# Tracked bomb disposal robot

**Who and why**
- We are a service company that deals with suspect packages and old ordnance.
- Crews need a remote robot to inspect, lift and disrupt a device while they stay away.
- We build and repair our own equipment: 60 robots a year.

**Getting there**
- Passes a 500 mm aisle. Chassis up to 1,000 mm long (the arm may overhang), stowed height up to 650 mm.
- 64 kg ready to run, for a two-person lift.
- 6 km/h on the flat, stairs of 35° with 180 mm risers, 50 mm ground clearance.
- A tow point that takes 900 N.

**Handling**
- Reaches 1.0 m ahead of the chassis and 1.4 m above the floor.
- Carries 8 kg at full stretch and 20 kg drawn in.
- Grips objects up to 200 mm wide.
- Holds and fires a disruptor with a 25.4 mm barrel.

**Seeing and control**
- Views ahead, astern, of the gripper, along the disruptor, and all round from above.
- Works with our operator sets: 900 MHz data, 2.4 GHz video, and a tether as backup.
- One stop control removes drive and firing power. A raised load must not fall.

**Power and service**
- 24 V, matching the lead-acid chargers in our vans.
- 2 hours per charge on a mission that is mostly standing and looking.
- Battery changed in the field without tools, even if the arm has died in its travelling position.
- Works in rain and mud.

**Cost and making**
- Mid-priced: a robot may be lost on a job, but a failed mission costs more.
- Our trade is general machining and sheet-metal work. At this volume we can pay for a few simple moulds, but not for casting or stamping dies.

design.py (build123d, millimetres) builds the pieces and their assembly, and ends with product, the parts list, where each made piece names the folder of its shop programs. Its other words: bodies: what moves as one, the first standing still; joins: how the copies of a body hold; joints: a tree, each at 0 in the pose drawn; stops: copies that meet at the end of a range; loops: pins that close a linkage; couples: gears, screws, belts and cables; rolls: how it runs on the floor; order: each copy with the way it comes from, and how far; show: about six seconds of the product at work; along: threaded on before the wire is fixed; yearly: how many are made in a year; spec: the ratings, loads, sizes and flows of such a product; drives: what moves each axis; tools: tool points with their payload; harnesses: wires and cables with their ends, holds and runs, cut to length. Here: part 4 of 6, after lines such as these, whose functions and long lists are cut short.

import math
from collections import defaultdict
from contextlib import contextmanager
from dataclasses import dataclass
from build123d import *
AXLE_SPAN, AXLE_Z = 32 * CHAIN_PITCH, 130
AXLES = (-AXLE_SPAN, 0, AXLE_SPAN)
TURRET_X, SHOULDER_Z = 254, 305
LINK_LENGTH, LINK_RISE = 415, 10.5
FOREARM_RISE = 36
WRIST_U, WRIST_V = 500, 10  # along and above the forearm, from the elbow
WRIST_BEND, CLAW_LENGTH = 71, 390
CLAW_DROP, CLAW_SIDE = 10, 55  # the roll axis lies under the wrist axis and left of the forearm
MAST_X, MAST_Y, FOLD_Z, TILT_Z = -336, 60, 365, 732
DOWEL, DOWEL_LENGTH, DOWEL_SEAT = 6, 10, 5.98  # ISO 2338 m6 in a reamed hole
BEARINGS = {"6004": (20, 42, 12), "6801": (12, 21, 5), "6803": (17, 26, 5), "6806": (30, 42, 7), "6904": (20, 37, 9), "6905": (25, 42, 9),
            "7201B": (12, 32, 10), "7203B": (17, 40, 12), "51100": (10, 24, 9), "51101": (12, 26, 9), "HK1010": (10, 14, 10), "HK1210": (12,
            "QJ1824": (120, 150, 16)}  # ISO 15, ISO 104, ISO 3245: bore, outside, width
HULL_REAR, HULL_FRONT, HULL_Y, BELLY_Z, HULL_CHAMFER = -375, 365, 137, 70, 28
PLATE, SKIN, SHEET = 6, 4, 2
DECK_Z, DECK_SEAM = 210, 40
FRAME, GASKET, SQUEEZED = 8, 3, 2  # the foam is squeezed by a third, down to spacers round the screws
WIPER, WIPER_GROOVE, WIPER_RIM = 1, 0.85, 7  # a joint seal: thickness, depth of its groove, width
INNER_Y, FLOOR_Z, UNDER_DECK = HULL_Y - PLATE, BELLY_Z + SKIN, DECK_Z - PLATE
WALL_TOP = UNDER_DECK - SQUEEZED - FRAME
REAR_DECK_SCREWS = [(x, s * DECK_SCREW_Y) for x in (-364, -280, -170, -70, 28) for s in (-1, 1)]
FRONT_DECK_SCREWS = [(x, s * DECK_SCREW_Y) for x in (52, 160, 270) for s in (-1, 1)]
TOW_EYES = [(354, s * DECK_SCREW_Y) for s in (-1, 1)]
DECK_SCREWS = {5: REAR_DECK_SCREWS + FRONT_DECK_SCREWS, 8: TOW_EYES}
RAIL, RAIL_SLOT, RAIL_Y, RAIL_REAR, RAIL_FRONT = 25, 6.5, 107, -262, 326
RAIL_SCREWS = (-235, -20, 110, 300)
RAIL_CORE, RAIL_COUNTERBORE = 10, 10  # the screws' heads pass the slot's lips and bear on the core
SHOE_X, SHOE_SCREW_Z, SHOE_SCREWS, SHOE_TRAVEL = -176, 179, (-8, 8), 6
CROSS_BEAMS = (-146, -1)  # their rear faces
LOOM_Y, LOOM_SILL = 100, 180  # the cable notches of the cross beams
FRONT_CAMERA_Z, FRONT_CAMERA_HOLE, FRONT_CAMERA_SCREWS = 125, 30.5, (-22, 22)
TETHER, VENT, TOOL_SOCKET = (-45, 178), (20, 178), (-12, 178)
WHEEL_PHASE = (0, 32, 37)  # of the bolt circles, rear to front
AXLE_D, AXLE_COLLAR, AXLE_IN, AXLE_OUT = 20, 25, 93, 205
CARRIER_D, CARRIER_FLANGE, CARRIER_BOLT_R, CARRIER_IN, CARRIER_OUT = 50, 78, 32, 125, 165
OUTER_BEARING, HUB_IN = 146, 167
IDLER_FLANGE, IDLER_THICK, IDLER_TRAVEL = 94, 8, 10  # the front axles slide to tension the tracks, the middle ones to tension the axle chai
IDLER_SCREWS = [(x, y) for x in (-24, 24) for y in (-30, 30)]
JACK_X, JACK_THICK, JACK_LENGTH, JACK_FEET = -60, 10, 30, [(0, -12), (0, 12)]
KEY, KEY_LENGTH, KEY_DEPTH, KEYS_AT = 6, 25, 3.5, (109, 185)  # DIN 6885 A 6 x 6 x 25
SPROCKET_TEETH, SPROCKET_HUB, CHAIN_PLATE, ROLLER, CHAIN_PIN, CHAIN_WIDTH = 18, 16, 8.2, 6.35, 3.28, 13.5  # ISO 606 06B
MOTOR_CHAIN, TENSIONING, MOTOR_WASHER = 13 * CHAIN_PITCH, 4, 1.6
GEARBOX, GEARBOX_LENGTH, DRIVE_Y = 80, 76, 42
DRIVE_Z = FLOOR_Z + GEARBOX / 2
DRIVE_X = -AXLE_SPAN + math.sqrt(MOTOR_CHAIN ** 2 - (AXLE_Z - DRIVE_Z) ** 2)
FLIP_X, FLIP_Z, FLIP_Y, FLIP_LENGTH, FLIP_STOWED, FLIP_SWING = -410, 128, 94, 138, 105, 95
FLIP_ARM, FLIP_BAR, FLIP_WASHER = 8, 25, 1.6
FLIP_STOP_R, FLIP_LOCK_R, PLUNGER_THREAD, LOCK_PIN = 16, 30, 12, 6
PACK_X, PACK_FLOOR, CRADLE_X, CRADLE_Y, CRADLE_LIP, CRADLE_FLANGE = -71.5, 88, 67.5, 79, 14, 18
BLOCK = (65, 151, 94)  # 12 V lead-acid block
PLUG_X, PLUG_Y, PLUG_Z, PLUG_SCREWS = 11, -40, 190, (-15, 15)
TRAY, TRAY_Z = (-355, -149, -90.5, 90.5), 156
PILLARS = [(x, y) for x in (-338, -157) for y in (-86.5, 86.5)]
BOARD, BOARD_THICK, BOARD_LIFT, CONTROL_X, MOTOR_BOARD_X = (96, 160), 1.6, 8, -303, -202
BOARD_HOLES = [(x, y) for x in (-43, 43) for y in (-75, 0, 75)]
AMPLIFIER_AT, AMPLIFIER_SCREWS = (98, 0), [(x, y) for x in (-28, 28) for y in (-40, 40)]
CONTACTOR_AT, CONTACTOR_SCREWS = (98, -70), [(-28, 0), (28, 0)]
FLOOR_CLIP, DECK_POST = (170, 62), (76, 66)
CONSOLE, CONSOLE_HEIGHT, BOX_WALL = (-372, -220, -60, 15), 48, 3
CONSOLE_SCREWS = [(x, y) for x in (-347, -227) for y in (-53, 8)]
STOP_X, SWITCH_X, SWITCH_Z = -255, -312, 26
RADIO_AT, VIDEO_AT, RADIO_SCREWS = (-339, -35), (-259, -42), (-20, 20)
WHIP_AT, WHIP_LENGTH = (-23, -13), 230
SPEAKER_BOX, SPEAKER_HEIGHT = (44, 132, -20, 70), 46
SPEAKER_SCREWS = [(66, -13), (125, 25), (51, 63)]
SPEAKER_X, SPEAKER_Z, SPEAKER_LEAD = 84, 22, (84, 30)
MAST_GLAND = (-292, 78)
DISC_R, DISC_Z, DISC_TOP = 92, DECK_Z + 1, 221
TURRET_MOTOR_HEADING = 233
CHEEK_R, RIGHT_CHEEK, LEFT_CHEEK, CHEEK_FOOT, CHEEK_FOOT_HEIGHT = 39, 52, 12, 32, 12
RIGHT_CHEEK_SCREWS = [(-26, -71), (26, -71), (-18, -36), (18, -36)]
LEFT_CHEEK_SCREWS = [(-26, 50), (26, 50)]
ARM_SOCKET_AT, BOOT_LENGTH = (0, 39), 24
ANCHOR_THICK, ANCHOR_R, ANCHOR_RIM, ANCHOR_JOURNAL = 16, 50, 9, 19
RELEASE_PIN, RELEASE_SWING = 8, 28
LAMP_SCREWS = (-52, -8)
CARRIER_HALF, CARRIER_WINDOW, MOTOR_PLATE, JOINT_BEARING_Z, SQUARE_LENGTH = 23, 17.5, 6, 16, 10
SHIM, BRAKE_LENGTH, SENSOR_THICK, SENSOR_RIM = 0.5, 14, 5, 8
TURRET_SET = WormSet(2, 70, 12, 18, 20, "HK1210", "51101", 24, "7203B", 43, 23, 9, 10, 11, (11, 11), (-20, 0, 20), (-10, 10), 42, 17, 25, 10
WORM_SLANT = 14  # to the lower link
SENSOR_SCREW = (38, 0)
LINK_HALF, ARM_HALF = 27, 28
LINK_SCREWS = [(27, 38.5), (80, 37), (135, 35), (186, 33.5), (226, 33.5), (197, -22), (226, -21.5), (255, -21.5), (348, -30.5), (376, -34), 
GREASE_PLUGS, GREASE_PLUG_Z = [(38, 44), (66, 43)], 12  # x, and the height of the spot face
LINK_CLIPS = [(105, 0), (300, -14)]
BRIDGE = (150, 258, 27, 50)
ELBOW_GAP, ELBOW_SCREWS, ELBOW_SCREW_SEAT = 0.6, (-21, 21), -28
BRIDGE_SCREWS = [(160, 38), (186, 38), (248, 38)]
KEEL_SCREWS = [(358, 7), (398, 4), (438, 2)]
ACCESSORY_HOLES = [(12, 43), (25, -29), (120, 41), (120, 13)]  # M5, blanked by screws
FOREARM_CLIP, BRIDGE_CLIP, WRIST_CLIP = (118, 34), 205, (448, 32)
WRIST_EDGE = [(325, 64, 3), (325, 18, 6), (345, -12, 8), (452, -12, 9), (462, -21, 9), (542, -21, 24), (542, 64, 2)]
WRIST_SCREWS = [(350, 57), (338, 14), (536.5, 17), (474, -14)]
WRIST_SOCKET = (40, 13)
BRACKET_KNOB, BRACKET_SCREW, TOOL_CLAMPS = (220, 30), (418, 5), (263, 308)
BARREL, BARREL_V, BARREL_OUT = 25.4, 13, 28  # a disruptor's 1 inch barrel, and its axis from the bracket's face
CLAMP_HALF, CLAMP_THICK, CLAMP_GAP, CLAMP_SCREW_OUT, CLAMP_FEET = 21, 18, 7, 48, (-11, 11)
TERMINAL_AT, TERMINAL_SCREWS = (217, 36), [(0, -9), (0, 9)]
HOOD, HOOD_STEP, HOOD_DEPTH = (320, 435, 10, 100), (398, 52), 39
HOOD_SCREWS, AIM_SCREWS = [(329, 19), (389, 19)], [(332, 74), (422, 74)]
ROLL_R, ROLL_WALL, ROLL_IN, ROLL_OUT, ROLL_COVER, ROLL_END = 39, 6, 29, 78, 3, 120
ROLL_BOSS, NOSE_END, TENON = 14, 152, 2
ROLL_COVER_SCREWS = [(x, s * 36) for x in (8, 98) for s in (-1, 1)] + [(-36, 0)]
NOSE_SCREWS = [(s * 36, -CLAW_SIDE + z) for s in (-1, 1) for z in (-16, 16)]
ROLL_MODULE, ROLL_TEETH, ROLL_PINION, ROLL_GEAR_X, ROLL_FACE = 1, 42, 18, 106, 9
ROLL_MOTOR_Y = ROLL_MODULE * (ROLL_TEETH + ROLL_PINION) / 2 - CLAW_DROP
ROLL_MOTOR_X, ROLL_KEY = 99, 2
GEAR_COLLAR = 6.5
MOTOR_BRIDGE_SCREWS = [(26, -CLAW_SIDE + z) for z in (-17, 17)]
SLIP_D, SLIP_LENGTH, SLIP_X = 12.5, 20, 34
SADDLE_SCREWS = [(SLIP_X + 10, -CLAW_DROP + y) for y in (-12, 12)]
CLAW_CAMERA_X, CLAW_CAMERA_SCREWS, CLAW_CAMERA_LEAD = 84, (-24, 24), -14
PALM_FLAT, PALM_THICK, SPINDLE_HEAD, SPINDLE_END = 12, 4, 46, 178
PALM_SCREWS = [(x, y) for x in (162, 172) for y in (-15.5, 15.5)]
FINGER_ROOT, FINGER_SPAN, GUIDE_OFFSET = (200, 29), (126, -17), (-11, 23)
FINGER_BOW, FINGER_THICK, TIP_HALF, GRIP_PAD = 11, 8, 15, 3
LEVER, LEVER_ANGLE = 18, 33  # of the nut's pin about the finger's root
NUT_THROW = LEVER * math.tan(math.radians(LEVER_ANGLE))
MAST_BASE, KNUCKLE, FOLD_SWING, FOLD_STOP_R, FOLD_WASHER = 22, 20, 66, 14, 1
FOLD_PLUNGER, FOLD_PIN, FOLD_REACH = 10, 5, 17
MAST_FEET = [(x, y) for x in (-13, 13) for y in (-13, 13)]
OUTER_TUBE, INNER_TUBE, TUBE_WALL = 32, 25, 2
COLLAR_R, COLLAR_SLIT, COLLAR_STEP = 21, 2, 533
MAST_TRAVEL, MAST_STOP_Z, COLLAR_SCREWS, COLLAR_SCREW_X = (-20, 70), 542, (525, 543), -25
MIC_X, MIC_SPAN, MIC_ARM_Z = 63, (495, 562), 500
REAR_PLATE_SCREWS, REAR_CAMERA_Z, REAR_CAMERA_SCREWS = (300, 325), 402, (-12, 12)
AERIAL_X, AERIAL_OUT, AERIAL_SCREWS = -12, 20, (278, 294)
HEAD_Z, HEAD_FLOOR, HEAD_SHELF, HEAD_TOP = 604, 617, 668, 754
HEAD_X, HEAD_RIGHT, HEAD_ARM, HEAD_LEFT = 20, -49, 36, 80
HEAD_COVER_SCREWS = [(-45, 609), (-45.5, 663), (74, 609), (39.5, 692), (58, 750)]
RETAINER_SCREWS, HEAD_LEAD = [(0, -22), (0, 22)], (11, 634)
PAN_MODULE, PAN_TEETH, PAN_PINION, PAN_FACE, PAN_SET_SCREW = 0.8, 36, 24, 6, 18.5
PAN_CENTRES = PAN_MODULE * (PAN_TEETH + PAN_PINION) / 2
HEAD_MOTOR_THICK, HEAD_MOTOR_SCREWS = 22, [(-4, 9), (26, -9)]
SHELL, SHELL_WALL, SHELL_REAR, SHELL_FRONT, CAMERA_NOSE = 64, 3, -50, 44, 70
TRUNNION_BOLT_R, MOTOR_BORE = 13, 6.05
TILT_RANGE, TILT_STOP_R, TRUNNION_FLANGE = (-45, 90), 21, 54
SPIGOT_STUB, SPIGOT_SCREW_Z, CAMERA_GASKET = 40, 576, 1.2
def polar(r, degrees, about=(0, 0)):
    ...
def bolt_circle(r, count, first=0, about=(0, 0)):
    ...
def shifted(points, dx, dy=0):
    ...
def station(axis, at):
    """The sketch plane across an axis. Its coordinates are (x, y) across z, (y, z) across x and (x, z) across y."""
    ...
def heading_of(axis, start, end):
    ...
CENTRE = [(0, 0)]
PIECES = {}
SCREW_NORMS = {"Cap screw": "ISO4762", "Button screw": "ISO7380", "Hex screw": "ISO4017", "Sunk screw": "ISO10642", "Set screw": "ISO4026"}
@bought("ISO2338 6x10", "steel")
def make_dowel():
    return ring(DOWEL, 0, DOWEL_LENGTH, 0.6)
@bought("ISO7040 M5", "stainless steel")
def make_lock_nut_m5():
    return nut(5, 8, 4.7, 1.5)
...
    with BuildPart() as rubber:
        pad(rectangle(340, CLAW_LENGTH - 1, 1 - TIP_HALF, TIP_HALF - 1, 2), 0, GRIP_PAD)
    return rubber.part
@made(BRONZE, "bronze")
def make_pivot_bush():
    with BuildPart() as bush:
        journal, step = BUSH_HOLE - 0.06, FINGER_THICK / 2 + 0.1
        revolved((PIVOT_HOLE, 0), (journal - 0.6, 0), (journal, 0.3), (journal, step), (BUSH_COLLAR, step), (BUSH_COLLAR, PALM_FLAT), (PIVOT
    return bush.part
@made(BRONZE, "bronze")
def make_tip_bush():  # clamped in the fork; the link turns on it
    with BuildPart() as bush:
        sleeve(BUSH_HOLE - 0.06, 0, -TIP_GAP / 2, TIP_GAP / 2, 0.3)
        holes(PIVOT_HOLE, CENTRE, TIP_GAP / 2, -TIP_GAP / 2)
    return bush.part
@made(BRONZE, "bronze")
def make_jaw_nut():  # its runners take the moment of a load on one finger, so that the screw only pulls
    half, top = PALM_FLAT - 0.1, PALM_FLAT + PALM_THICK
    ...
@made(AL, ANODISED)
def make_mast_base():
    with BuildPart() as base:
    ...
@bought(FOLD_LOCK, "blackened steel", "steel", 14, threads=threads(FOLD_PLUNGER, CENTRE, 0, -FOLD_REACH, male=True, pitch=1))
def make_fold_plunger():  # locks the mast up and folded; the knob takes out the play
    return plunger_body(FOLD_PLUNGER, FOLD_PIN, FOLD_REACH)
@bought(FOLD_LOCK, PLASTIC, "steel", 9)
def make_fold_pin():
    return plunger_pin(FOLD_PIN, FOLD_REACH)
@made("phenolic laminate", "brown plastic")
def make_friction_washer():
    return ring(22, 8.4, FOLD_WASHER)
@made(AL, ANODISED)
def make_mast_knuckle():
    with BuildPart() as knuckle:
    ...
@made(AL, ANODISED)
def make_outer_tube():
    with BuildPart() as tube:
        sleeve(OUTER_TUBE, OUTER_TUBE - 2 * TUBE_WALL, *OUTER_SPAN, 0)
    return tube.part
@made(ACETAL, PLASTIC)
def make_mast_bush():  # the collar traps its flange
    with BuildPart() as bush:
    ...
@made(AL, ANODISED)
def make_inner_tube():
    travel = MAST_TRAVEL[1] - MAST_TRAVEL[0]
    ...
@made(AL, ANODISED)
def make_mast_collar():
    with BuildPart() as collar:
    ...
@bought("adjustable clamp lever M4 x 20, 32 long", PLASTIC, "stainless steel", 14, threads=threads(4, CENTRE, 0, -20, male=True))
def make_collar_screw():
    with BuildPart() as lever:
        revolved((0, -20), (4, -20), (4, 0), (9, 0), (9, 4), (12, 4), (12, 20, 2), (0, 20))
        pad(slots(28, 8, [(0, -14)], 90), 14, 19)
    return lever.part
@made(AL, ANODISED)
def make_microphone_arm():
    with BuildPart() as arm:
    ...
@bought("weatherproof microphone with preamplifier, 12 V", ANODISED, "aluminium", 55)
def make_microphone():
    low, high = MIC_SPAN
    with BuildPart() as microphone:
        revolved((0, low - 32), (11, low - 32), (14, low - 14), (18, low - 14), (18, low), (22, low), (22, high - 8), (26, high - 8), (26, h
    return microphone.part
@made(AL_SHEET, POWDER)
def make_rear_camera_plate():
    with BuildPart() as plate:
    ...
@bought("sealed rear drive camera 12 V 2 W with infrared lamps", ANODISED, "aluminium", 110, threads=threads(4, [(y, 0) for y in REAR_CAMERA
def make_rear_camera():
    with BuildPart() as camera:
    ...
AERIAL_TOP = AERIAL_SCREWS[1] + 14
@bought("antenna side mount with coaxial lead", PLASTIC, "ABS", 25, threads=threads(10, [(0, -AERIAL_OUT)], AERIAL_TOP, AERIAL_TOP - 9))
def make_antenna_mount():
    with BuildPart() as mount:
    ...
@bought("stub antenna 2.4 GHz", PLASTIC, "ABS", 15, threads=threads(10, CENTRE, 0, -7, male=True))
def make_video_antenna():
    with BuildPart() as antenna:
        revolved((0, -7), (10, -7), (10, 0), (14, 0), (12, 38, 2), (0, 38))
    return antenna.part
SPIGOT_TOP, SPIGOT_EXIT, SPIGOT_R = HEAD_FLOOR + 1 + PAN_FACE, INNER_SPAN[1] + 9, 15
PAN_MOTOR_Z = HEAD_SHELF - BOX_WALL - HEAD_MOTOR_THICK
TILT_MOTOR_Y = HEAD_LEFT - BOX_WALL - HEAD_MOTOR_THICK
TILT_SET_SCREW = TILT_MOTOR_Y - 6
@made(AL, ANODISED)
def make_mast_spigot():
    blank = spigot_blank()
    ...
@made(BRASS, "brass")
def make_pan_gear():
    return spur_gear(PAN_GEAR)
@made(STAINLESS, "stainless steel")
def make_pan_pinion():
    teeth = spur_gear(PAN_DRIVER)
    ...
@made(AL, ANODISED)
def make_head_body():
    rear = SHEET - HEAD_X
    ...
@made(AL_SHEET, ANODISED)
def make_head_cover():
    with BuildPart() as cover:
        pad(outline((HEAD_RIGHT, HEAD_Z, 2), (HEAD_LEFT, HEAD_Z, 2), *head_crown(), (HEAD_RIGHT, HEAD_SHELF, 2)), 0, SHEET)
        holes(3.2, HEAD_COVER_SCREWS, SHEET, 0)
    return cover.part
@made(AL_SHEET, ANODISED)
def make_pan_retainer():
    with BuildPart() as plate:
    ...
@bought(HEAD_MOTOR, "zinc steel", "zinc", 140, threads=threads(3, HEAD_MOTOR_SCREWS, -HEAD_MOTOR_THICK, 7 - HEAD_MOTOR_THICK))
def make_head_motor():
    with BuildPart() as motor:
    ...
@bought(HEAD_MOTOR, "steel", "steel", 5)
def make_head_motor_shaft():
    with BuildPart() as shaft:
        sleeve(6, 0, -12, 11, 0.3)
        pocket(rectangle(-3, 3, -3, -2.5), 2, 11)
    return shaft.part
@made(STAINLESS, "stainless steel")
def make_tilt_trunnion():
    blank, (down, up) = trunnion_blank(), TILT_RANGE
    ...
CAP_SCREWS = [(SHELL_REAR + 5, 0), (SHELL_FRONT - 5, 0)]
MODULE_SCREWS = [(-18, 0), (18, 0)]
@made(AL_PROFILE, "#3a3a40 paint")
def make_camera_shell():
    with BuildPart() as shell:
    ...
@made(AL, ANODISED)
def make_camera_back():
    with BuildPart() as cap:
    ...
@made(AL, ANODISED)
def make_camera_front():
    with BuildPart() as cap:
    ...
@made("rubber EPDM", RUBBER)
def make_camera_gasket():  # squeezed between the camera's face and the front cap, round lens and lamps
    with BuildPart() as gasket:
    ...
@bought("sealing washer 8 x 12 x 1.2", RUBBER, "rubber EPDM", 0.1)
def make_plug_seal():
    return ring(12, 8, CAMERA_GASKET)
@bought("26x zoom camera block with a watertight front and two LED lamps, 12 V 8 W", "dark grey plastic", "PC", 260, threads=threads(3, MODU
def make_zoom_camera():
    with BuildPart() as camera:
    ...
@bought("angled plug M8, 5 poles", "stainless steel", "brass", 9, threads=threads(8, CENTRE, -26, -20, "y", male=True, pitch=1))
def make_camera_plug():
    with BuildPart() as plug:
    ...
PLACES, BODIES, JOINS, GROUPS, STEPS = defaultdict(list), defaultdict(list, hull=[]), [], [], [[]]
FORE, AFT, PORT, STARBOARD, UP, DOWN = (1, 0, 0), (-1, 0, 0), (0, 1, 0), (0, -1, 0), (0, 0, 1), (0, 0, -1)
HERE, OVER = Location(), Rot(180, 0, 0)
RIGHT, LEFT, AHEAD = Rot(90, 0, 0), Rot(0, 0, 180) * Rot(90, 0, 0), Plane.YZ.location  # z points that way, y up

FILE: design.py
def point(frame, *xyz):
    return [round(v, 3) for v in (frame * Pos(*xyz)).position]


def toward(frame, way):
    return [round(v, 12) for v in (frame * Pos(*way)).position - frame.position]


def copy_of(name, place, body):
    PLACES[name].append(place)
    BODIES[body].append(f"{name}-{len(PLACES[name])}")
    return BODIES[body][-1]


def step(copies, frame, way, travel, **how):
    comes = {"from": toward(frame, way), "travel": travel} if STEPS[-1] and not {"path", "in_place"} & set(how) else {}
    STEPS[-1].append({"put": copies, **comes, **how})


def fit(name, place, body, way=UP, travel=60, to=(), by=None, **how):
    """Puts a copy in from a direction of its own frame, and joins it to others."""
    copy = copy_of(name, place, body)
    step([copy], place, way, travel, **how)
    JOINS.extend([copy, other, by] for other in ([to] if isinstance(to, str) else to))
    return copy


def fit_unit(fixed, moving, way=UP, travel=60):
    """The two parts of a bought unit, each as (name, place, body)."""
    copies = [copy_of(*fixed), copy_of(*moving)]
    step(copies, fixed[1], way, travel)
    return copies

def fit_bearing(number, place, housing, shaft, way=UP, travel=50, bonded=None):
    """housing and shaft are (copy, body). The rings are pressed, but for the one named as bonded."""
    bore, outside, width = BEARINGS[number]
    stocked = number in ("6004", "6801", "6803")
    kind = {"6": "sealed ball", "7": "angular-contact ball", "Q": "four-point ball"}[number[0]]
    for part, share in (("outer", 0.7), ("inner", 0.3)):
        grams = round(share * 0.0042 * (outside ** 2 - bore ** 2) * width, 1)
        PIECES[f"Bearing {number} {part}"] = {"bought": f"BEARING {number}", "finish": "steel"} if stocked else {
            "bought": f"{kind} bearing {number}, {bore} x {outside} x {width}", "finish": "steel", "material": "bearing steel 100Cr6", "grams": grams}
    rings = fit_unit((f"Bearing {number} outer", place, housing[1]), (f"Bearing {number} inner", place, shaft[1]), way, travel)
    JOINS.extend([copy, seat[0], "glue" if part == bonded else "press"] for copy, seat, part in zip(rings, (housing, shaft), ("outer", "inner")))


def far_bearing(number, kind, grams, part=""):
    """Lists a worm's needle bearing or a half of its thrust bearing, and gives its name."""
    name, sizes = f"Bearing {number} {part}".strip(), " x ".join(map(str, BEARINGS[number]))
    PIECES[name] = {"bought": f"{kind} bearing {number}, {sizes}", "finish": "steel", "material": "bearing steel 100Cr6", "grams": grams}
    return name


def screw(kind, size, length, frame, centres, seat, side, body, axis="z", **how):
    """Screws that bear on a station of the frame, their heads toward side (1 or -1)."""
    name = f"{kind} screw M{size}x{length}"
    PIECES[name] = {"bought": f"{SCREW_NORMS[kind + ' screw']} M{size}x{length}", "finish": "stainless steel"}
    out = tuple(heading_of(axis, 0, side))
    copies = [copy_of(name, frame * Plane(station(axis, seat).from_local_coords(c), z_dir=out).location, body) for c in centres]
    step(copies, frame, out, length + 10, **how)
    return copies


@contextmanager
def bench(name):
    """What is fitted inside is built aside, as a group."""
    STEPS.append([])
    yield
    GROUPS.append({"group": name, "steps": STEPS.pop()})


def bring(name, frame, way, travel=100):
    step([f"@{name}"], frame, way, travel)


def on_body(name, body):
    return [copy for copy in BODIES[body] if copy.rpartition("-")[0] == name]


def next_copy(name):
    return f"{name}-{len(PLACES[name]) + 1}"


# ---------------------------------------------------------------- the frames of the links
TURRET = Pos(TURRET_X, 0, 0)
CHEEKS = Pos(TURRET_X, 0, SHOULDER_Z) * RIGHT
ARM_SOCKET = TURRET * Pos(*ARM_SOCKET_AT, DISC_TOP)
LINK = Pos(TURRET_X, 0, SHOULDER_Z) * LEFT * Rot(0, 0, LINK_RISE)
FOREARM = Pos(*point(LINK, LINK_LENGTH, 0, 0)) * RIGHT * Rot(0, 0, FOREARM_RISE)
LINK_SOCKET = LINK * Pos(LINK_LENGTH / 2, 0, LINK_HALF) * Rot(0, 0, 90)
CASE_SOCKET = FOREARM * Pos(WRIST_EDGE[0][0], *WRIST_SOCKET) * Rot(0, -90, 0)
ROLL = FOREARM * Pos(WRIST_U, WRIST_V) * Rot(0, 0, -WRIST_BEND)
CLAW = ROLL * Pos(0, -CLAW_DROP, -CLAW_SIDE) * Rot(-90, 0, 0)
SPINDLE = CLAW * AHEAD
ROLL_DRIVE = ROLL * Pos(ROLL_MOTOR_X, ROLL_MOTOR_Y, -CLAW_SIDE) * Rot(0, 90, 0)
MAST = Pos(MAST_X, MAST_Y, 0)
CAMERA = MAST * Pos(0, 0, TILT_Z)
PAN_DRIVE = MAST * Plane((0, -PAN_CENTRES, PAN_MOTOR_Z), PORT, DOWN).location
TILT_DRIVE = CAMERA * Plane((0, TILT_MOTOR_Y, 0), DOWN, STARBOARD).location
WHEEL_FRAMES = {"Turret": TURRET * Pos(0, 0, TURRET_WORM_Z) * Rot(0, 0, TURRET_MOTOR_HEADING), "Shoulder": LINK * Rot(0, 0, WORM_SLANT),
                "Elbow": LINK * Pos(LINK_LENGTH, 0) * Rot(0, 0, 180 + WORM_SLANT), "Wrist": FOREARM * Pos(WRIST_U, WRIST_V) * Rot(0, 0, 180)}
WORM_FRAMES = {joint: frame * Pos(0, -GEARMOTORS[joint][0].centres) * Rot(0, 90, 0) for joint, frame in WHEEL_FRAMES.items()}
SIDES = {"right": -1, "left": 1}
STATIONS = dict(zip(("rear", "middle", "front"), AXLES))
AXLE_FRAMES = {f"{side} {where} wheel": Pos(x, 0, AXLE_Z) * Rot(-90 * s, 0, 0) for side, s in SIDES.items() for where, x in STATIONS.items()}
SPUN = {body: frame * Rot(0, 0, phase) for (body, frame), phase in zip(AXLE_FRAMES.items(), 2 * WHEEL_PHASE)}
INNER_CHAIN, OUTER_CHAIN = AXLE_IN + SPROCKET_HUB / 2, AXLE_IN + 1.5 * SPROCKET_HUB
PACK = Pos(PACK_X, 0, PACK_FLOOR)
BLOCKS = [PACK * Pos(s * (BLOCK[0] / 2 + 0.1), 0, SHEET + SQUEEZED) for s in (-1, 1)]
FUSE = BLOCKS[1] * Pos(14, 4, BLOCK[2]) * Rot(0, 0, 90)
CONSOLE_TOP = DECK_Z + CONSOLE_HEIGHT
BOARD_Z = TRAY_Z + BOARD_LIFT


def weld_hull():
    tub = fit("Tub", HERE, "hull")
    sides = [fit("Hull side", Pos(0, y, 0) * RIGHT, "hull", UP if y < 0 else DOWN, 30, tub, "weld") for y in (-INNER_Y, HULL_Y)]  # TIG, as all welds
    for x in CROSS_BEAMS:
        fit("Cross beam", Pos(x, 0, 0) * AHEAD, "hull", PORT, 40, sides, "weld")
    fit("Deck frame", Pos(0, 0, WALL_TOP), "hull", UP, 30, [tub, *sides], "weld")
    for y in (PLATE - FLIP_Y, FLIP_Y):
        fit("Flip lug", Pos(FLIP_X, y, FLIP_Z) * RIGHT, "hull", AFT, 30, tub, "weld")


def fit_tensioner(frame):
    face = HULL_Y + IDLER_THICK
    step([copy_of("Idler washer", frame * Pos(*at, face), "hull") for at in IDLER_SCREWS], frame, UP, 30)
    screw("Hex", 5, 16, frame, IDLER_SCREWS, face + 1, 1, "hull")  # a flat spanner locks them from between hull and wheel once track or chain is taut
    block = frame * Pos(JACK_X, 0, HULL_Y)
    fit("Jack block", block, "hull", UP, 30)
    screw("Cap", 5, 16, block, JACK_FEET, JACK_THICK, 1, "hull")
    screw("Cap", 5, JACK_LENGTH, frame, [(0, HULL_Y + JACK_THICK / 2)], -IDLER_FLANGE / 2 - JACK_LENGTH, -1, "hull", "x")


def fit_drive_train():
    for body, frame in AXLE_FRAMES.items():
        spun, idler, sliding = SPUN[body], "front" in body, "rear" not in body
        shaft, start, keys = ("Idler axle", CARRIER_IN, KEYS_AT[1:]) if idler else ("Axle", AXLE_IN, KEYS_AT)
        with bench(f"{body} axle"):
            carrier = fit("Idler carrier" if sliding else "Axle carrier", frame, "hull")
            fit_bearing("6004", frame * Pos(0, 0, CARRIER_IN), (carrier, "hull"), (next_copy(shaft), body), DOWN)
            fit("Bearing spacer", frame * Pos(0, 0, CARRIER_IN + BEARINGS["6004"][2]), body, UP, 40)
            fit_bearing("6004", frame * Pos(0, 0, OUTER_BEARING), (carrier, "hull"), (next_copy(shaft), body))
            fit("Axle seal", frame * Pos(0, 0, CARRIER_OUT - 7), "hull", UP, 20, carrier, "press")
            axle = fit(shaft, spun, body, UP, 90)
            for z in keys:
                fit("Key", spun * Pos(0, 0, z), body, FORE, 20, axle, "press")
        bring(f"{body} axle", frame, UP, 60)
        inboard = [toward(frame, (0, 0, -50)), [-0.1 * frame.position.X - 45, 0, 0], [0, 0, 130]] if "rear" not in body else [toward(frame, (0, 0, -50)), [0, 0, 130]]
        if sliding:
            fit_tensioner(frame)
        else:
            screw("Cap", 5, 12, frame, bolt_circle(CARRIER_BOLT_R, 4, 45), HULL_Y + PLATE, 1, "hull")
        if not idler:
            fit("Sprocket", spun * Pos(0, 0, OUTER_CHAIN), body, path=inboard)
            fit("Sprocket" if "rear" in body else "Axle spacer", spun * Pos(0, 0, INNER_CHAIN), body, path=inboard)
        fit("Large washer", frame * Pos(0, 0, start - 2), body, path=inboard)
        screw("Button", 8, 16, frame, CENTRE, start - 2, -1, body, path=inboard)
    for side, s in SIDES.items():
        frame, body = Pos(DRIVE_X, s * DRIVE_Y, DRIVE_Z) * Rot(-90 * s, 0, 0), f"{side} drive"
        with bench(f"{side} motor"):
            _, shaft = fit_unit(("Drive motor", frame, "hull"), ("Drive shaft", frame, body))
            fit("Sprocket", frame * Pos(0, 0, INNER_CHAIN - DRIVE_Y), body, UP, 60, shaft, "glue")  # keyed, with retaining compound
        step([f"@{side} motor"], HERE, UP, 0, path=[[0, 0, 10], [-4, 0, 0], [0, 0, 140]])
        feet = [p for p in MOTOR_SLOTS if p[1] * s > 0]
        for at in feet:
            fit("Motor washer", Pos(*at, BELLY_Z - MOTOR_WASHER), "hull", DOWN, 10)
        screw("Button", 6, 16, HERE, feet, BELLY_Z - MOTOR_WASHER, -1, "hull")
        rear = AXLE_FRAMES[f"{side} rear wheel"]
        slope = s * math.degrees(math.asin((AXLE_Z - DRIVE_Z) / MOTOR_CHAIN))
        fit("Motor chain", rear * Pos(0, 0, INNER_CHAIN) * Rot(0, 0, slope), "hull", in_place="wound")  # each chain is laid round and closed by a joining link
        fit("Axle chain", rear * Pos(0, 0, OUTER_CHAIN), "hull", in_place="wound")
        shoe = Pos(SHOE_X, s * INNER_Y, SHOE_SCREW_Z) * (RIGHT if s > 0 else LEFT)
        fit("Chain shoe", shoe, "hull", path=[[0, -30 * s, 0], [0, 0, 60]])
        screw("Button", 5, 20, shoe, [(x, 0) for x in SHOE_SCREWS], -PLATE, -1, "hull")


def fit_electrics():
    for name, at, feet in (("Track amplifier", AMPLIFIER_AT, AMPLIFIER_SCREWS), ("Contactor", CONTACTOR_AT, CONTACTOR_SCREWS)):
        fit(name, Pos(*at, FLOOR_Z), "hull", UP, 140)
        screw("Cap", 4, 8, Pos(*at, FLOOR_Z), feet, 4, 1, "hull")
    fit_clip("Small clip", Pos(*FLOOR_CLIP, FLOOR_Z), "hull", 6, 140)
    for name, y in (("Supply edge clip", 8 - LOOM_Y), ("Edge clip", LOOM_Y - 8), ("Small edge clip", LOOM_Y + 4)):
        for k, x in enumerate(CROSS_BEAMS, 1):
            fit(name, Pos(x + SKIN / 2, y, LOOM_SILL), "hull", UP, 40, f"Cross beam-{k}", "clamp")
    socket = Pos(PLUG_X, PLUG_Y, PLUG_Z)
    fit("Pack socket", socket, "hull", UP, 50)
    screw("Cap", 4, 20, socket, [(y, -12) for y in PLUG_SCREWS], 8, 1, "hull", "x", path=[[70, 0, 0], [0, 0, 60]])
    camera = Pos(HULL_FRONT, 0, FRONT_CAMERA_Z)
    fit("Front camera", camera, "hull", FORE, 50)
    screw("Button", 4, 8, camera, [(y, 0) for y in FRONT_CAMERA_SCREWS], 4, 1, "hull", "x")
    fit("Tether socket", Pos(HULL_REAR, *TETHER) * Rot(0, -90, 0), "hull", UP, 20)
    fit("Tool socket", Pos(HULL_REAR, *TOOL_SOCKET) * Rot(0, -90, 0), "hull", UP, 20)
    fit("Vent", Pos(HULL_REAR, *VENT) * Rot(0, -90, 0), "hull", UP, 20)
    for at in PILLARS:
        fit("Pillar", Pos(*at, FLOOR_Z), "hull", UP, 140)
    screw("Sunk", 4, 12, HERE, PILLARS, BELLY_Z, -1, "hull")
    with bench("tray"):
        tray = fit("Tray", Pos(0, 0, TRAY_Z), "hull")
        for name, x in (("Control board", CONTROL_X), ("Motor board", MOTOR_BOARD_X)):
            for at in shifted(BOARD_HOLES, x):
                fit("Standoff", Pos(*at, TRAY_Z), "hull", DOWN, 15, tray, "press")
            fit(name, Pos(x, 0, BOARD_Z), "hull")
            screw("Button", 3, 8, Pos(x, 0, BOARD_Z), BOARD_HOLES, BOARD_THICK, 1, "hull")
    bring("tray", HERE, UP, 70)
    screw("Cap", 4, 8, HERE, PILLARS, TRAY_Z + SHEET, 1, "hull")
    fit("Deck gasket", Pos(0, 0, WALL_TOP + FRAME), "hull", UP, 30, "Deck frame-1", "glue")  # self-adhesive
    for name, centres in zip(("Gasket spacer", "Tow eye spacer"), DECK_SCREWS.values()):
        spacers = [copy_of(name, Pos(*at, WALL_TOP + FRAME), "hull") for at in centres]
        step(spacers, HERE, UP, 20)
        JOINS.extend([spacer, "Deck frame-1", "glue"] for spacer in spacers)  # so that none drops among the boards when a deck is lifted


def fit_clip(name, place, body, length, travel=30, size=4):
    fit(name, place, body, UP, travel)
    screw("Cap", size, length, place, [(0, CLIP_TAB)], 2, 1, body)


def fit_rear_deck():
    with bench("console"):
        fit("Console", Pos(0, 0, DECK_Z), "hull")
        for name, at in (("Data radio", RADIO_AT), ("Video transmitter", VIDEO_AT)):
            fit(name, Pos(*at, CONSOLE_TOP), "hull")
            screw("Cap", 4, 10, Pos(*at, CONSOLE_TOP), RADIO_FEET, -BOX_WALL, -1, "hull")
        for name, x in (("Stop button", STOP_X), ("Main switch", SWITCH_X)):
            fit(name, Pos(x, CONSOLE[2], DECK_Z + SWITCH_Z) * RIGHT, "hull", UP, 30)
    with bench("rear deck"):
        fit("Rear deck", Pos(0, 0, UNDER_DECK), "hull")
        fit("Mast base", MAST, "hull")
        screw("Cap", 6, 16, MAST, MAST_FEET, UNDER_DECK, -1, "hull")
        fit("Stop pin", MAST * Pos(0, 11, FOLD_Z - FOLD_STOP_R) * RIGHT, "hull", UP, 40, "Mast base-1", "press")
        fit("Antenna mount", MAST * Pos(AERIAL_X, -MAST_BASE), "hull", STARBOARD, 20)
        screw("Cap", 4, 35, MAST, [(AERIAL_X, z) for z in AERIAL_SCREWS], -MAST_BASE - AERIAL_OUT - 8, -1, "hull", "y")
        bring("console", HERE, STARBOARD, 170)
        screw("Sunk", 4, 14, HERE, CONSOLE_SCREWS, UNDER_DECK, -1, "hull")
        fit("Gland", Pos(*MAST_GLAND, DECK_Z), "hull", UP, 20)
        fit_mast()
    bring("rear deck", HERE, UP, 50)
    screw("Button", 5, 16, HERE, REAR_DECK_SCREWS, DECK_Z, 1, "hull")
    for s in SIDES.values():
        fit("Rail", Pos(0, s * RAIL_Y, DECK_Z + RAIL / 2), "hull", UP, 30)
        screw("Cap", 5, 25, HERE, [(x, s * RAIL_Y) for x in RAIL_SCREWS], DECK_Z + (RAIL + RAIL_CORE) / 2, 1, "hull")


def bench_motor(joint, plate, body):
    s = GEARMOTORS[joint][0]
    face = WORM_FRAMES[joint] * Pos(0, 0, s.face)
    with bench(f"{joint} motor"):
        place = face * Pos(0, 0, MOTOR_PLATE)
        fit_unit((f"{joint} motor", place, body), (f"{joint} motor shaft", place, f"{joint.lower()} worm"))
        fit(plate, face, body, DOWN, 30)
        screw("Sunk", 3, 12, face, motor_screws(s), 0, -1, body)


def fit_carrier(joint, size, body):
    s = GEARMOTORS[joint][0]
    carrier = fit(f"{size} worm carrier", WHEEL_FRAMES[joint] * Pos(0, -s.centres), body, DOWN)
    fit(far_bearing(s.far, "drawn-cup needle", 5), WORM_FRAMES[joint] * Pos(0, 0, s.end), body, DOWN, 20, carrier, "press")
    for side in (HERE,) if joint == "Turret" else (HERE, OVER):
        for x in s.dowels:
            fit("Dowel", WHEEL_FRAMES[joint] * Pos(x, -s.centres) * side * Pos(0, 0, LINK_HALF - DOWEL_LENGTH), body, UP, 35, carrier, "press")
    return carrier


def fit_worm(joint, size, carrier, body):
    """Fills a carrier from its motor end."""
    s, frame = GEARMOTORS[joint][0], WORM_FRAMES[joint]
    rotor = f"{joint.lower()} worm"
    with bench(rotor):  # the shaft washer is pressed onto the bare worm; grease holds the cage and the housing washer to it
        shaft = fit(f"{size} worm", frame, rotor)
        outer, inner = (far_bearing(s.thrust, "thrust ball", 10, part) for part in ("outer", "inner"))
        _, washer = fit_unit((outer, frame * Pos(0, 0, s.abutment), body), (inner, frame * Pos(0, 0, -s.far_x) * OVER, rotor), DOWN, 30)
        JOINS.append([washer, shaft, "press"])
    bring(rotor, frame, UP, 105)
    fit_bearing(s.near, frame * Pos(0, 0, s.near_x), (carrier, body), (shaft, rotor), UP, 30)
    fit("Wrist shim" if size == "Wrist" else "Arm shim", frame * Pos(0, 0, s.face - SHIM), body, UP, 10)
    bench_motor(joint, "Wrist motor plate" if size == "Wrist" else "Arm motor plate", body)
    bring(f"{joint} motor", frame, UP, 30)
    screw("Cap", 4, 12, frame, [(z, y) for y, z in s.plate_screws], s.face + MOTOR_PLATE, 1, body)


def bench_joint(joint, size, body, wheel_body):
    """A joint's shaft and wheel, meshed with its worm drive."""
    frame = WHEEL_FRAMES[joint]
    with bench(f"{joint} drive"):
        carrier = fit_carrier(joint, size, body)
        fit_worm(joint, size, carrier, body)
    with bench(f"{joint} gearing"):
        shaft = fit(f"{joint} shaft", frame, wheel_body)
        fit(f"{size} worm wheel", frame, wheel_body, UP, 60, shaft, "press")
        bring(f"{joint} drive", frame, STARBOARD, 40)


def fit_turret():
    with bench("turret top"):
        hub = fit("Turret hub", TURRET, "turret")
        fit("Right cheek", CHEEKS, "turret", PORT)
        screw("Sunk", 6, 25, TURRET, RIGHT_CHEEK_SCREWS, DISC_Z, -1, "turret")
        fit("Arm socket", ARM_SOCKET, "turret", UP, 25)
    with bench("speaker"):
        housing = fit("Speaker housing", Pos(0, 0, DECK_Z), "hull")
        fit("Speaker", Pos(SPEAKER_X, SPEAKER_BOX[3] - BOX_WALL, DECK_Z + SPEAKER_Z) * RIGHT, "hull", STARBOARD, 60, housing, "glue")
    with bench("front deck"):
        housing = fit("Turret ring", TURRET, "hull")
        fit_bearing("QJ1824", TURRET * Pos(0, 0, SLEW_Z), (housing, "hull"), (hub, "turret"))
        carrier = fit_carrier("Turret", "Turret", "hull")
        screw("Sunk", 5, 30, TURRET, TURRET_CARRIER_SCREWS, RING_TOP, 1, "hull")
        deck = fit("Front deck", Pos(0, 0, UNDER_DECK), "hull")
        screw("Sunk", 6, 20, TURRET, SUNK_RING_SCREWS, DECK_Z, 1, "hull")
        screw("Cap", 6, 16, TURRET, SLEW_STOP, DECK_Z, 1, "hull")
        fit("Turret seal", TURRET * Pos(0, 0, UNDER_DECK), "hull", UP, 20, deck, "press")
        bring("turret top", HERE, UP, 60)
        fit("Turret spacer", TURRET * Pos(0, 0, SLEW_WHEEL_TOP), "turret", DOWN)
        fit_worm("Turret", "Turret", carrier, "hull")
        # The wheel slides into mesh along its teeth, and the hub is turned until the holes meet.
        fit("Turret worm wheel", WHEEL_FRAMES["Turret"], "turret", DOWN, lead=TURRET_SET.wheel_lead, at=point(WHEEL_FRAMES["Turret"], 0, 0, 0))
        screw("Cap", 4, 16, WHEEL_FRAMES["Turret"], SLEW_WHEEL_SCREWS, 0, -1, "turret")
        fit_clip("Turret clip", WHEEL_FRAMES["Turret"] * Plane((CLIP_TAB, -TURRET_SET.centres, -CARRIER_HALF), STARBOARD, DOWN).location, "hull", 8, size=5)
        fit_clip("Cable post", Pos(*DECK_POST, UNDER_DECK) * OVER, "hull", 8)
        bring("speaker", HERE, UP, 30)
        screw("Sunk", 4, 14, HERE, SPEAKER_SCREWS, UNDER_DECK, -1, "hull")
    bring("front deck", HERE, UP, 90)
    screw("Button", 5, 16, HERE, FRONT_DECK_SCREWS, DECK_Z, 1, "hull")
    for at in TOW_EYES:
        fit("Tow eye", Pos(*at, DECK_Z), "hull", UP, 25)


def bench_half(name, frame, body, joints, size, side):
    """A gear case's half with its bearings and seals; the sensors sit in the half on +z."""
    number = "6904" if size == "Wrist" else "6905"
    with bench(name):
        case = fit(name, frame, body)
        for joint, wheel_body in joints.items():
            axis, shaft = WHEEL_FRAMES[joint] * (HERE if side > 0 else OVER), f"{joint} shaft-1"
            fit(f"{size} seal", axis * Pos(0, 0, JOINT_BEARING_Z + BEARINGS[number][2] + WIPER_GROOVE - WIPER), body, DOWN, 30)
            fit_bearing(number, axis * Pos(0, 0, JOINT_BEARING_Z), (case, body), (shaft, wheel_body), DOWN, bonded="inner")  # so the case shuts with no force through the balls
            if side > 0:
                _, rotor = fit_unit((f"{size} sensor", axis * Pos(0, 0, JOINT_BEARING_Z), body), (f"{size} sensor rotor", axis * Pos(0, 0, JOINT_BEARING_Z - SENSOR_THICK), wheel_body), DOWN)
                JOINS.append([rotor, shaft, "glue"])  # retaining compound
                screw("Button", 3, 8, axis, [SENSOR_SCREW], JOINT_BEARING_Z - 3, -1, body)


def fit_lower_link():
    body, joints = "lower link", {"Shoulder": "shoulder shaft", "Elbow": "forearm"}
    for side, s in SIDES.items():
        bench_half(f"Link {side} half", LINK, body, joints, "Arm", s)
    for joint, wheel_body in joints.items():
        bench_joint(joint, "Arm", body, wheel_body)
    with bench(body):
        bring("Link left half", LINK, UP)
        fit("Branch socket", LINK_SOCKET, body, UP, 20)
        for joint in joints:
            bring(f"{joint} gearing", LINK, DOWN, 70)
        screw("Sunk", 5, 10, LINK, LINK_CARRIER_SCREWS, LINK_HALF, 1, body)
        bring("Link right half", LINK, DOWN, 50)
        screw("Sunk", 5, 10, LINK, LINK_CARRIER_SCREWS, -LINK_HALF, -1, body)
        screw("Sunk", 3, 35, LINK, LINK_SCREWS, -LINK_HALF, -1, body)
        for x, face in GREASE_PLUGS:
            screw("Button", 4, 6, LINK, [(x, GREASE_PLUG_Z)], face, 1, body, "y")
        for name, at in zip(("Cable post", "Elbow post"), LINK_CLIPS):
            fit_clip(name, LINK * Pos(*at, LINK_HALF), body, 6)
        fit("Shoulder anchor", CHEEKS * Pos(0, 0, ARM_HALF) * Rot(0, 0, RELEASE_SWING / 2), "shoulder shaft", UP, 40, "Shoulder shaft-1", "press")
    step([f"@{body}"], HERE, UP, 0, path=[[0, ANCHOR_THICK + SQUARE_LENGTH + 1, 0], [0, 0, 200]])
    plunger = CHEEKS * Pos(*RELEASE_AT, ARM_HALF + RIGHT_CHEEK)
    fit_unit(("Release plunger", plunger, "turret"), ("Release pin", plunger, "release pin"), UP, 50)
    fit("Left cheek", CHEEKS, "turret", path=[[0, 25, 0], [0, 0, 150]])
    screw("Cap", 6, 22, TURRET, LEFT_CHEEK_SCREWS, DISC_TOP + CHEEK_FOOT_HEIGHT, 1, "turret")
    fit("Arm plug", ARM_SOCKET, "turret", to="Arm socket-1", by="snap", path=[[0, 0, 10], [0, 30, 0], [0, 0, 150]])
    fit("Link plug", LINK_SOCKET, body, UP, 30, "Branch socket-1", "snap")
    lamps = CHEEKS * Pos(CHEEK_R, 0, -ARM_HALF - LEFT_CHEEK / 2)
    fit("Turret lamps", lamps, "turret", FORE, 30)
    screw("Cap", 4, 25, lamps, [(y, 0) for y in LAMP_SCREWS], 18, 1, "turret", "x")
    fit("Lead plug", lamps * Pos(*LAMP_SOCKET, -14) * OVER, "turret", UP, 15)


def fit_forearm():
    body = "forearm"
    for side, s in SIDES.items():
        bench_half(f"Wrist {side} half", FOREARM, body, {"Wrist": "roll unit"}, "Wrist", -s)
    bench_joint("Wrist", "Wrist", body, "roll unit")
    with bench(body):
        bring("Wrist right half", FOREARM, UP)
        fit("Branch socket", CASE_SOCKET, body, UP, 20)
        bring("Wrist gearing", FOREARM, DOWN, 70)
        screw("Sunk", 5, 12, FOREARM, WRIST_CARRIER_SCREWS, ARM_HALF, 1, body)
        bring("Wrist left half", FOREARM, DOWN, 70)
        screw("Sunk", 5, 12, FOREARM, WRIST_CARRIER_SCREWS, -ARM_HALF, -1, body)
        screw("Sunk", 3, 35, FOREARM, WRIST_SCREWS, ARM_HALF, 1, body)
        fit("Wrist grommet", WHEEL_FRAMES["Wrist"] * Pos(0, 0, ARM_HALF + 1), "roll unit", UP, 20, "Wrist shaft-1", "press")
        fit("Forearm right plate", FOREARM, body, UP, 20)
        screw("Sunk", 6, 25, FOREARM, KEEL_SCREWS, FOREARM_FACE, 1, body)
        fit("Forearm bridge", FOREARM, body, DOWN, 20)
        screw("Sunk", 5, 25, FOREARM, BRIDGE_SCREWS, FOREARM_FACE, 1, body)
        screw("Button", 5, 8, FOREARM, ACCESSORY_HOLES, FOREARM_FACE, 1, body)
    bring(body, FOREARM, UP, 30)
    fit("Forearm left plate", FOREARM, body, DOWN, 30)
    screw("Sunk", 6, 25, FOREARM, KEEL_SCREWS, -FOREARM_FACE, -1, body)
    screw("Sunk", 5, 25, FOREARM, BRIDGE_SCREWS, -FOREARM_FACE, -1, body)
    for side, s in SIDES.items():
        fit(f"Elbow {side} cap", FOREARM, body, AFT, 30, "Elbow shaft-1", "clamp")
        screw("Cap", 5, 40, FOREARM, elbow_screws(-s), ELBOW_SCREW_SEAT, -1, body, "x")
    fit("Wrist plug", CASE_SOCKET, body, to="Branch socket-2", by="snap", path=[toward(FOREARM, (-12, 0, 0)), toward(FOREARM, (0, 50, 0))])
    terminals = FOREARM * Pos(*TERMINAL_AT, -FOREARM_FACE) * OVER
    fit("Tool terminals", terminals, body, UP, 20)
    screw("Cap", 3, 16, terminals, TERMINAL_SCREWS, 10, 1, body)
    fit_clip("Cable clip", FOREARM * Pos(*FOREARM_CLIP, -FOREARM_FACE) * OVER, body, 10)
    fit_clip("Cable clip", FOREARM * Plane((BRIDGE_CLIP, BRIDGE[3], CLIP_TAB), FORE, PORT).location, body, 8)
    fit_clip("Small clip", FOREARM * Pos(*WRIST_CLIP, ARM_HALF), body, 8)


def fit_tool_bracket():
    body = "forearm"
    with bench("tool bracket"):
        fit("Tool bracket", FOREARM, body)
        for x in TOOL_CLAMPS:
            clamp = FOREARM * Pos(x, BARREL_V, BRACKET_FACE) * Rot(0, -90, 0)
            fit("Tool clamp", clamp, body, FORE, 20)
            screw("Cap", 5, 16, clamp, [(y, 0) for y in CLAMP_FEET], -PLATE, -1, body, "x", path=[toward(clamp, (-45, 0, 0))])
            fit("Wing screw", clamp * Pos(CLAMP_SCREW_OUT, -CLAMP_HALF) * RIGHT * Rot(0, 0, 90), body, UP, 50)
    bring("tool bracket", FOREARM, UP, 20)
    fit("Clamp knob", FOREARM * Pos(*BRACKET_KNOB, BRACKET_FACE), body, UP, 45)
    screw("Button", 5, 35, FOREARM, [BRACKET_SCREW], BRACKET_FACE, 1, body)
    hood = FOREARM * Pos(0, 0, BRACKET_FACE)
    with bench("aiming camera"):
        fit("Aiming camera", hood, body)
        fit("Camera hood", hood, body, PORT, 100)
        screw("Button", 4, 8, hood, AIM_SCREWS, SHEET, 1, body)
    bring("aiming camera", hood, UP, 50)
    screw("Button", 4, 8, hood, HOOD_SCREWS, SHEET, 1, body)
    fit("Lead plug", hood * Pos(HOOD[0] + 2, *AIM_SOCKET) * Rot(0, -90, 0), body, UP, 15)


def fit_pivot(frame, at, half, body):
    screw("Button", 5, 40, frame, [at], half, 1, body)
    fit("Lock nut m5", frame * Pos(*at, -half) * OVER, body, UP, 15)

def fit_claw():
    body = "roll unit"
    with bench("spindle"):
        spindle = fit("Roll spindle", SPINDLE, "claw")
        fit_unit(("Jaw motor", SPINDLE * Pos(0, 0, NOSE_END), "claw"), ("Lead screw", SPINDLE * Pos(0, 0, NOSE_END - 10), "jaw screw"), DOWN, 125)
        screw("Cap", 3, 25, SPINDLE, SMALL_MOTOR_FEET, NOSE_END + 20, 1, "claw")
    with bench("roll motor"):
        meshed = ROLL_DRIVE * Rot(0, 0, 180 / ROLL_PINION)
        _, shaft = fit_unit(("Roll motor", ROLL_DRIVE, body), ("Roll motor shaft", meshed, "roll pinion"))
        fit("Motor bridge", ROLL, body, FORE, 30)
        screw("Sunk", 3, 8, ROLL_DRIVE, SMALL_MOTOR_FEET, 4, 1, body)
        fit("Roll pinion", meshed * Pos(0, 0, ROLL_GEAR_X - ROLL_MOTOR_X - 0.5), "roll pinion", UP, 30, shaft, "glue")  # keyed, with retaining compound
    nut_frame = CLAW * Pos(FINGER_ROOT[0] - NUT_THROW, 0)
    with bench("jaw nut"):
        block = fit("Jaw nut", nut_frame, "jaw nut")
        for s in SIDES.values():
            fit("Nut pin", nut_frame * Pos(0, s * NUT_PIN_Y, -11), "jaw nut", UP, 30, block, "press")
    hands = {"right": CLAW * OVER, "left": CLAW}
    for side, hand in hands.items():
        for name, root in (("Finger", FINGER_ROOT), ("Guide link", GUIDE_ROOT)):
            with bench(f"{side} {name}"):
                fit(name, hand * Pos(*root), f"{side} {name.lower()}")
                for flip in (HERE, OVER):
                    fit("Pivot bush", hand * Pos(*root) * flip, "claw", UP, 15)
    with bench("claw"):
        nose = fit("Roll nose", ROLL, body)
        for z, way in ((NOSE_REAR, DOWN), (NOSE_END - BEARINGS["6806"][2], UP)):
            fit_bearing("6806", SPINDLE * Pos(0, 0, z), (nose, body), (spindle, "claw"), way, bonded="inner")
        bring("spindle", SPINDLE, UP, 90)
        fit("Roll gear", SPINDLE * Pos(0, 0, ROLL_GEAR_X), "claw", DOWN, 50)
        for s in ROLL_GEAR.sides:
            screw("Set", ROLL_GEAR.screw, 6, SPINDLE, [(0, ROLL_GEAR_X - GEAR_COLLAR / 2)], s * (ROLL_GEAR.collar / 2 - 0.5), s, "claw", "x")
        bring("roll motor", ROLL, AFT, 50)
        screw("Cap", 4, 30, ROLL, MOTOR_BRIDGE_SCREWS, ROLL_MOTOR_X, -1, body, "x")
        bring("jaw nut", CLAW, FORE, 50)
        for palm in hands.values():
            fit("Palm plate", palm * Pos(0, 0, PALM_FLAT), "claw", UP, 45)
            screw("Button", 4, 12, palm, PALM_SCREWS, PALM_FLAT + PALM_THICK, 1, "claw")
            for side, hand in hands.items() if palm is not CLAW else ():
                bring(f"{side} Finger", hand, (*polar(1, 90 - LEVER_ANGLE), 0), 70)
                bring(f"{side} Guide link", hand, PORT, 40)
        for side, hand in hands.items():
            s = SIDES[side]
            for x, y in (FINGER_ROOT, GUIDE_ROOT):
                fit_pivot(CLAW, (x, s * y), PALM_FLAT + PALM_THICK, "claw")
            for at in (TIP_PIVOT, GUIDE_PIVOT):
                fit("Tip bush", hand * Pos(*at), f"{side} tip", UP, 20)
            with bench(f"{side} tip"):
                tip = fit("Finger tip", hand, f"{side} tip")
                fit("Grip pad", hand * Pos(0, GRIP_PAD) * RIGHT, f"{side} tip", UP, 10, tip, "glue")
            bring(f"{side} tip", hand, FORE, 90)
            for x, y in (TIP_PIVOT, GUIDE_PIVOT):
                fit_pivot(CLAW, (x, s * y), TIP_HALF, f"{side} tip")
    with bench(body):
        fit("Roll housing", ROLL, body)
        saddle = fit("Slip ring saddle", ROLL * Plane((SADDLE_SCREWS[0][0], -CLAW_DROP, ROLL_FLOOR), PORT, AFT).location, body, PORT)
        screw("Sunk", 3, 10, ROLL, SADDLE_SCREWS, -ROLL_IN, 1, body)
        stator, _ = fit_unit(("Slip ring", SPINDLE * Pos(0, 0, SLIP_X), body), ("Slip ring rotor", SPINDLE * Pos(0, 0, SLIP_X), "claw"), UP, 100)
        JOINS.append([stator, saddle, "glue"])
        bring("claw", ROLL, FORE, 110)
        for s in SIDES.values():
            screw("Cap", 3, 40, ROLL, [p for p in NOSE_SCREWS if p[0] * s > 0], NOSE_END, 1, body, "x", path=[toward(ROLL, (45, 0, 0)), toward(ROLL, (0, 80 * s, 0))])
        camera = ROLL * Pos(CLAW_CAMERA_X, -ROLL_R, -CLAW_SIDE)
        fit("Claw camera", camera, body, STARBOARD, 20)
        screw("Cap", 3, 8, camera, [(x, 0) for x in CLAW_CAMERA_SCREWS], -3, -1, body, "y")
    bring(body, ROLL, DOWN, 40)
    JOINS.append(["Roll housing-1", "Wrist shaft-1", "press"])  # the nut draws it home on the square
    fit("Wrist washer", ROLL * OVER * Pos(0, 0, ROLL_IN + ROLL_BOSS), body, UP, 45)
    fit("Wrist nut", ROLL * OVER * Pos(0, 0, ROLL_IN + ROLL_BOSS + 2.5), body, UP, 45)
    fit("Roll cover", ROLL * Pos(0, 0, -ROLL_OUT - ROLL_COVER), body, DOWN, 20)
    screw("Button", 3, 8, ROLL, ROLL_COVER_SCREWS, -ROLL_OUT - ROLL_COVER, -1, body)


def bench_head():
    with bench("camera"):
        fit("Camera shell", CAMERA, "camera")
        trunnion = fit("Tilt trunnion", CAMERA * Rot(-90, 0, 0), "camera", UP, 20)
        screw("Sunk", 3, 6, CAMERA, bolt_circle(TRUNNION_BOLT_R, 4, 45), HEAD_ARM - 1, 1, "camera", "y")
        # The bearing is pressed on while the shell is empty. Its outer ring later slides into the head by hand, with retaining compound.
        fit_bearing("6801", CAMERA * Rot(-90, 0, 0) * Pos(0, 0, HEAD_ARM), (next_copy("Head body"), "head"), (trunnion, "camera"), UP, 30, bonded="outer")
        fit("Zoom camera", CAMERA, "camera", FORE, 100)
        fit("Camera gasket", CAMERA * Pos(SHELL_FRONT - 10, 0, 0) * AHEAD, "camera", UP, 45)
        fit("Camera front", CAMERA, "camera", FORE, 45)
        fit("Camera back", CAMERA, "camera", AFT, 20)
        screw("Button", 3, 8, CAMERA, CAP_SCREWS + MODULE_SCREWS, -SHELL / 2, -1, "camera")
        fit("Plug seal", CAMERA * Pos(0, -SHELL / 2, 0) * RIGHT, "camera", UP, 10)
        fit("Camera plug", CAMERA, "camera", STARBOARD, 25)
    with bench("pan motor"):
        meshed = MAST * Pos(0, -PAN_CENTRES, SPIGOT_TOP - PAN_FACE) * Rot(0, 0, 180 / PAN_PINION)
        fit_unit(("Head motor", PAN_DRIVE, "head"), ("Head motor shaft", PAN_DRIVE * Rot(0, 0, -180 / PAN_PINION), "pan pinion"))
        fit("Pan pinion", meshed, "pan pinion", DOWN, 20)
        screw("Set", 3, 4, meshed, [(0, PAN_SET_SCREW)], -PAN_DRIVER.hub / 2, -1, "pan pinion", "x")
    with bench("spigot"):
        spigot = fit("Mast spigot", MAST, "mast top")
        place = MAST * Pos(0, 0, SPIGOT_TOP - SLIP_LENGTH)
        stator, _ = fit_unit(("Slip ring", place, "mast top"), ("Slip ring rotor", place, "head"), UP, 30)
        JOINS.append([stator, spigot, "glue"])
        fit("Inner tube", MAST, "mast top", DOWN, 20, spigot, "glue")
        for s in SIDES.values():
            screw("Button", 4, 10, MAST, [(0, SPIGOT_SCREW_Z)], s * INNER_TUBE / 2, s, "mast top", "y")
        fit("Small gland", MAST * Pos(0, SPIGOT_R, SPIGOT_EXIT) * LEFT, "mast top", UP, 20)
    with bench("head"):
        case = fit("Head body", MAST, "head")
        for k in (1, 0):
            fit_bearing("6803", MAST * Pos(0, 0, HEAD_Z + k * BEARINGS["6803"][2]), (case, "head"), (spigot, "mast top"), DOWN, 20)
        fit("Pan retainer", MAST * Pos(0, 0, HEAD_Z - SHEET), "head", DOWN, 10)
        screw("Button", 3, 8, MAST, RETAINER_SCREWS, HEAD_Z - SHEET, -1, "head")
        fit("Dowel", CAMERA * Pos(0, SHELL / 2 + 0.5, -TILT_STOP_R) * LEFT, "head", DOWN, 20, case, "press")
        bring("spigot", HERE, DOWN, 40)
        fit("Pan gear", MAST * Pos(0, 0, SPIGOT_TOP) * OVER, "mast top", path=[[0, 0, 20], [-45, 0, 0]])
        screw("Set", PAN_GEAR.screw, 6, MAST, [(0, SPIGOT_TOP + GEAR_COLLAR / 2)], 0.5 - PAN_GEAR.collar / 2, -1, "mast top", "x")
        step(["@pan motor"], HERE, UP, 0, path=[[0, -2.5, 0], [-50, 0, 0]])
        screw("Button", 3, 8, PAN_DRIVE, HEAD_MOTOR_SCREWS, -HEAD_MOTOR_THICK - BOX_WALL, -1, "head")
        fit_unit(("Head motor", TILT_DRIVE, "head"), ("Head motor shaft", TILT_DRIVE, "camera"), STARBOARD, 50)
        screw("Button", 3, 8, TILT_DRIVE, HEAD_MOTOR_SCREWS, -HEAD_MOTOR_THICK - BOX_WALL, -1, "head")
        bring("camera", HERE, STARBOARD, 30)
        screw("Set", 3, 4, CAMERA, [(TILT_SET_SCREW, 0)], -6.5, -1, "camera", "x")
        fit("Small grommet", MAST * Pos(HEAD_LEAD[0], HEAD_RIGHT, HEAD_LEAD[1]) * RIGHT, "head", UP, 10, case, "press")
        fit("Head cover", MAST * Pos(-HEAD_X, 0, 0) * AHEAD, "head", DOWN, 20)
        screw("Button", 3, 8, MAST, HEAD_COVER_SCREWS, -HEAD_X, -1, "head", "x")


def fit_mast():
    plate = MAST * Pos(-MAST_BASE - SKIN, 0, 0)
    with bench("rear camera"):
        fit("Rear camera", plate * Pos(0, 0, REAR_CAMERA_Z), "hull")
        fit("Rear camera plate", plate * AHEAD, "hull", UP, 20)
        screw("Sunk", 4, 12, plate, [(y, REAR_CAMERA_Z) for y in REAR_CAMERA_SCREWS], SKIN, 1, "hull", "x")
    bring("rear camera", HERE, AFT, 20)
    screw("Button", 4, 10, plate, [(0, z) for z in REAR_PLATE_SCREWS], 0, -1, "hull", "x")
    with bench("mast"):
        knuckle = fit("Mast knuckle", MAST, "mast")
        fit("Friction washer", MAST * Pos(0, FOLD_WASHER, FOLD_Z) * RIGHT, "mast", DOWN, 30, knuckle, "glue")
        tube = fit("Outer tube", MAST, "mast", UP, 40, knuckle, "glue")
        fit("Mast bush", MAST, "mast", UP, 50)
        fit("Microphone arm", MAST * Pos(0, 0, MIC_ARM_Z), "mast", UP, 45)
        fit("Microphone", MAST * Pos(MIC_X, 0), "mast", UP, 60)
        for x, side in ((-OUTER_TUBE / 2 - 6, -1), (MIC_X + 17, 1)):
            screw("Set", 4, 6, MAST, [(0, MIC_ARM_Z + 6)], x, side, "mast", "x")
        fit("Mast collar", MAST, "mast", UP, 30, tube, "clamp")
        screw("Cap", 4, 20, MAST, [(COLLAR_SCREW_X, COLLAR_SCREWS[0])], -10, -1, "mast", "y")
        fit("Collar screw", MAST * Pos(COLLAR_SCREW_X, -10, COLLAR_SCREWS[1]) * RIGHT, "mast", UP, 30)
    bring("mast", HERE, STARBOARD, 20)
    fit("Clamp knob", MAST * Pos(0, -KNUCKLE, FOLD_Z) * RIGHT, "hull", UP, 45)
    plunger = MAST * Pos(0, FOLD_WASHER + FOLD_REACH, FOLD_Z + FOLD_STOP_R) * LEFT
    fit_unit(("Fold plunger", plunger, "hull"), ("Fold pin", plunger, "fold pin"), UP, 30)
    bench_head()
    bring("head", HERE, UP, 135)
    screw("Cap", 4, 10, MAST, [(0, MAST_STOP_Z)], COLLAR_R, 1, "mast", "x")
    fit("Video antenna", MAST * Pos(AERIAL_X, -MAST_BASE - AERIAL_OUT, AERIAL_TOP), "hull", UP, 20)
    fit("Whip antenna", Pos(*RADIO_AT, CONSOLE_TOP) * Pos(*WHIP_AT, RADIO_HEIGHT), "hull", UP, 20)


def fit_flip_bar():
    pivot, body = Pos(FLIP_X, 0, FLIP_Z) * RIGHT * Rot(0, 0, FLIP_STOWED), "flip bar"
    inner = FLIP_Y + FLIP_WASHER
    for frame in (pivot, pivot * OVER):
        with bench(next_copy("Flip arm")):
            arm = fit("Flip arm", frame * Pos(0, 0, inner), body)
            fit("Stop pin", frame * Pos(FLIP_STOP_R, 0, inner + FLIP_ARM - 16), body, DOWN, 20, arm, "press")
            screw("Button", 8, 25, frame, CENTRE, inner + FLIP_ARM, 1, body)
            fit("Nylon washer", frame * Pos(0, 0, FLIP_Y), body, DOWN, 25)
        bring(arm, frame, UP, 30)
        fit("Lock nut m8", frame * Pos(0, 0, FLIP_Y - PLATE) * OVER, body, UP, 20)
    fit("Flip bar", pivot * Pos(FLIP_LENGTH, 0), body, FORE, 40)
    for side, frame in zip(SIDES, (pivot, pivot * OVER)):
        fit("Large washer", frame * Pos(FLIP_LENGTH, 0, inner + FLIP_ARM), body, UP, 10)
        screw("Button", 8, 25, frame, [(FLIP_LENGTH, 0)], inner + FLIP_ARM + 2, 1, body)
        plunger = frame * Pos(FLIP_LOCK_R, 0, inner + FLIP_ARM)
        fit_unit(("Plunger body", plunger, body), ("Lock pin", plunger, f"{side} lock pin"), UP, 25)
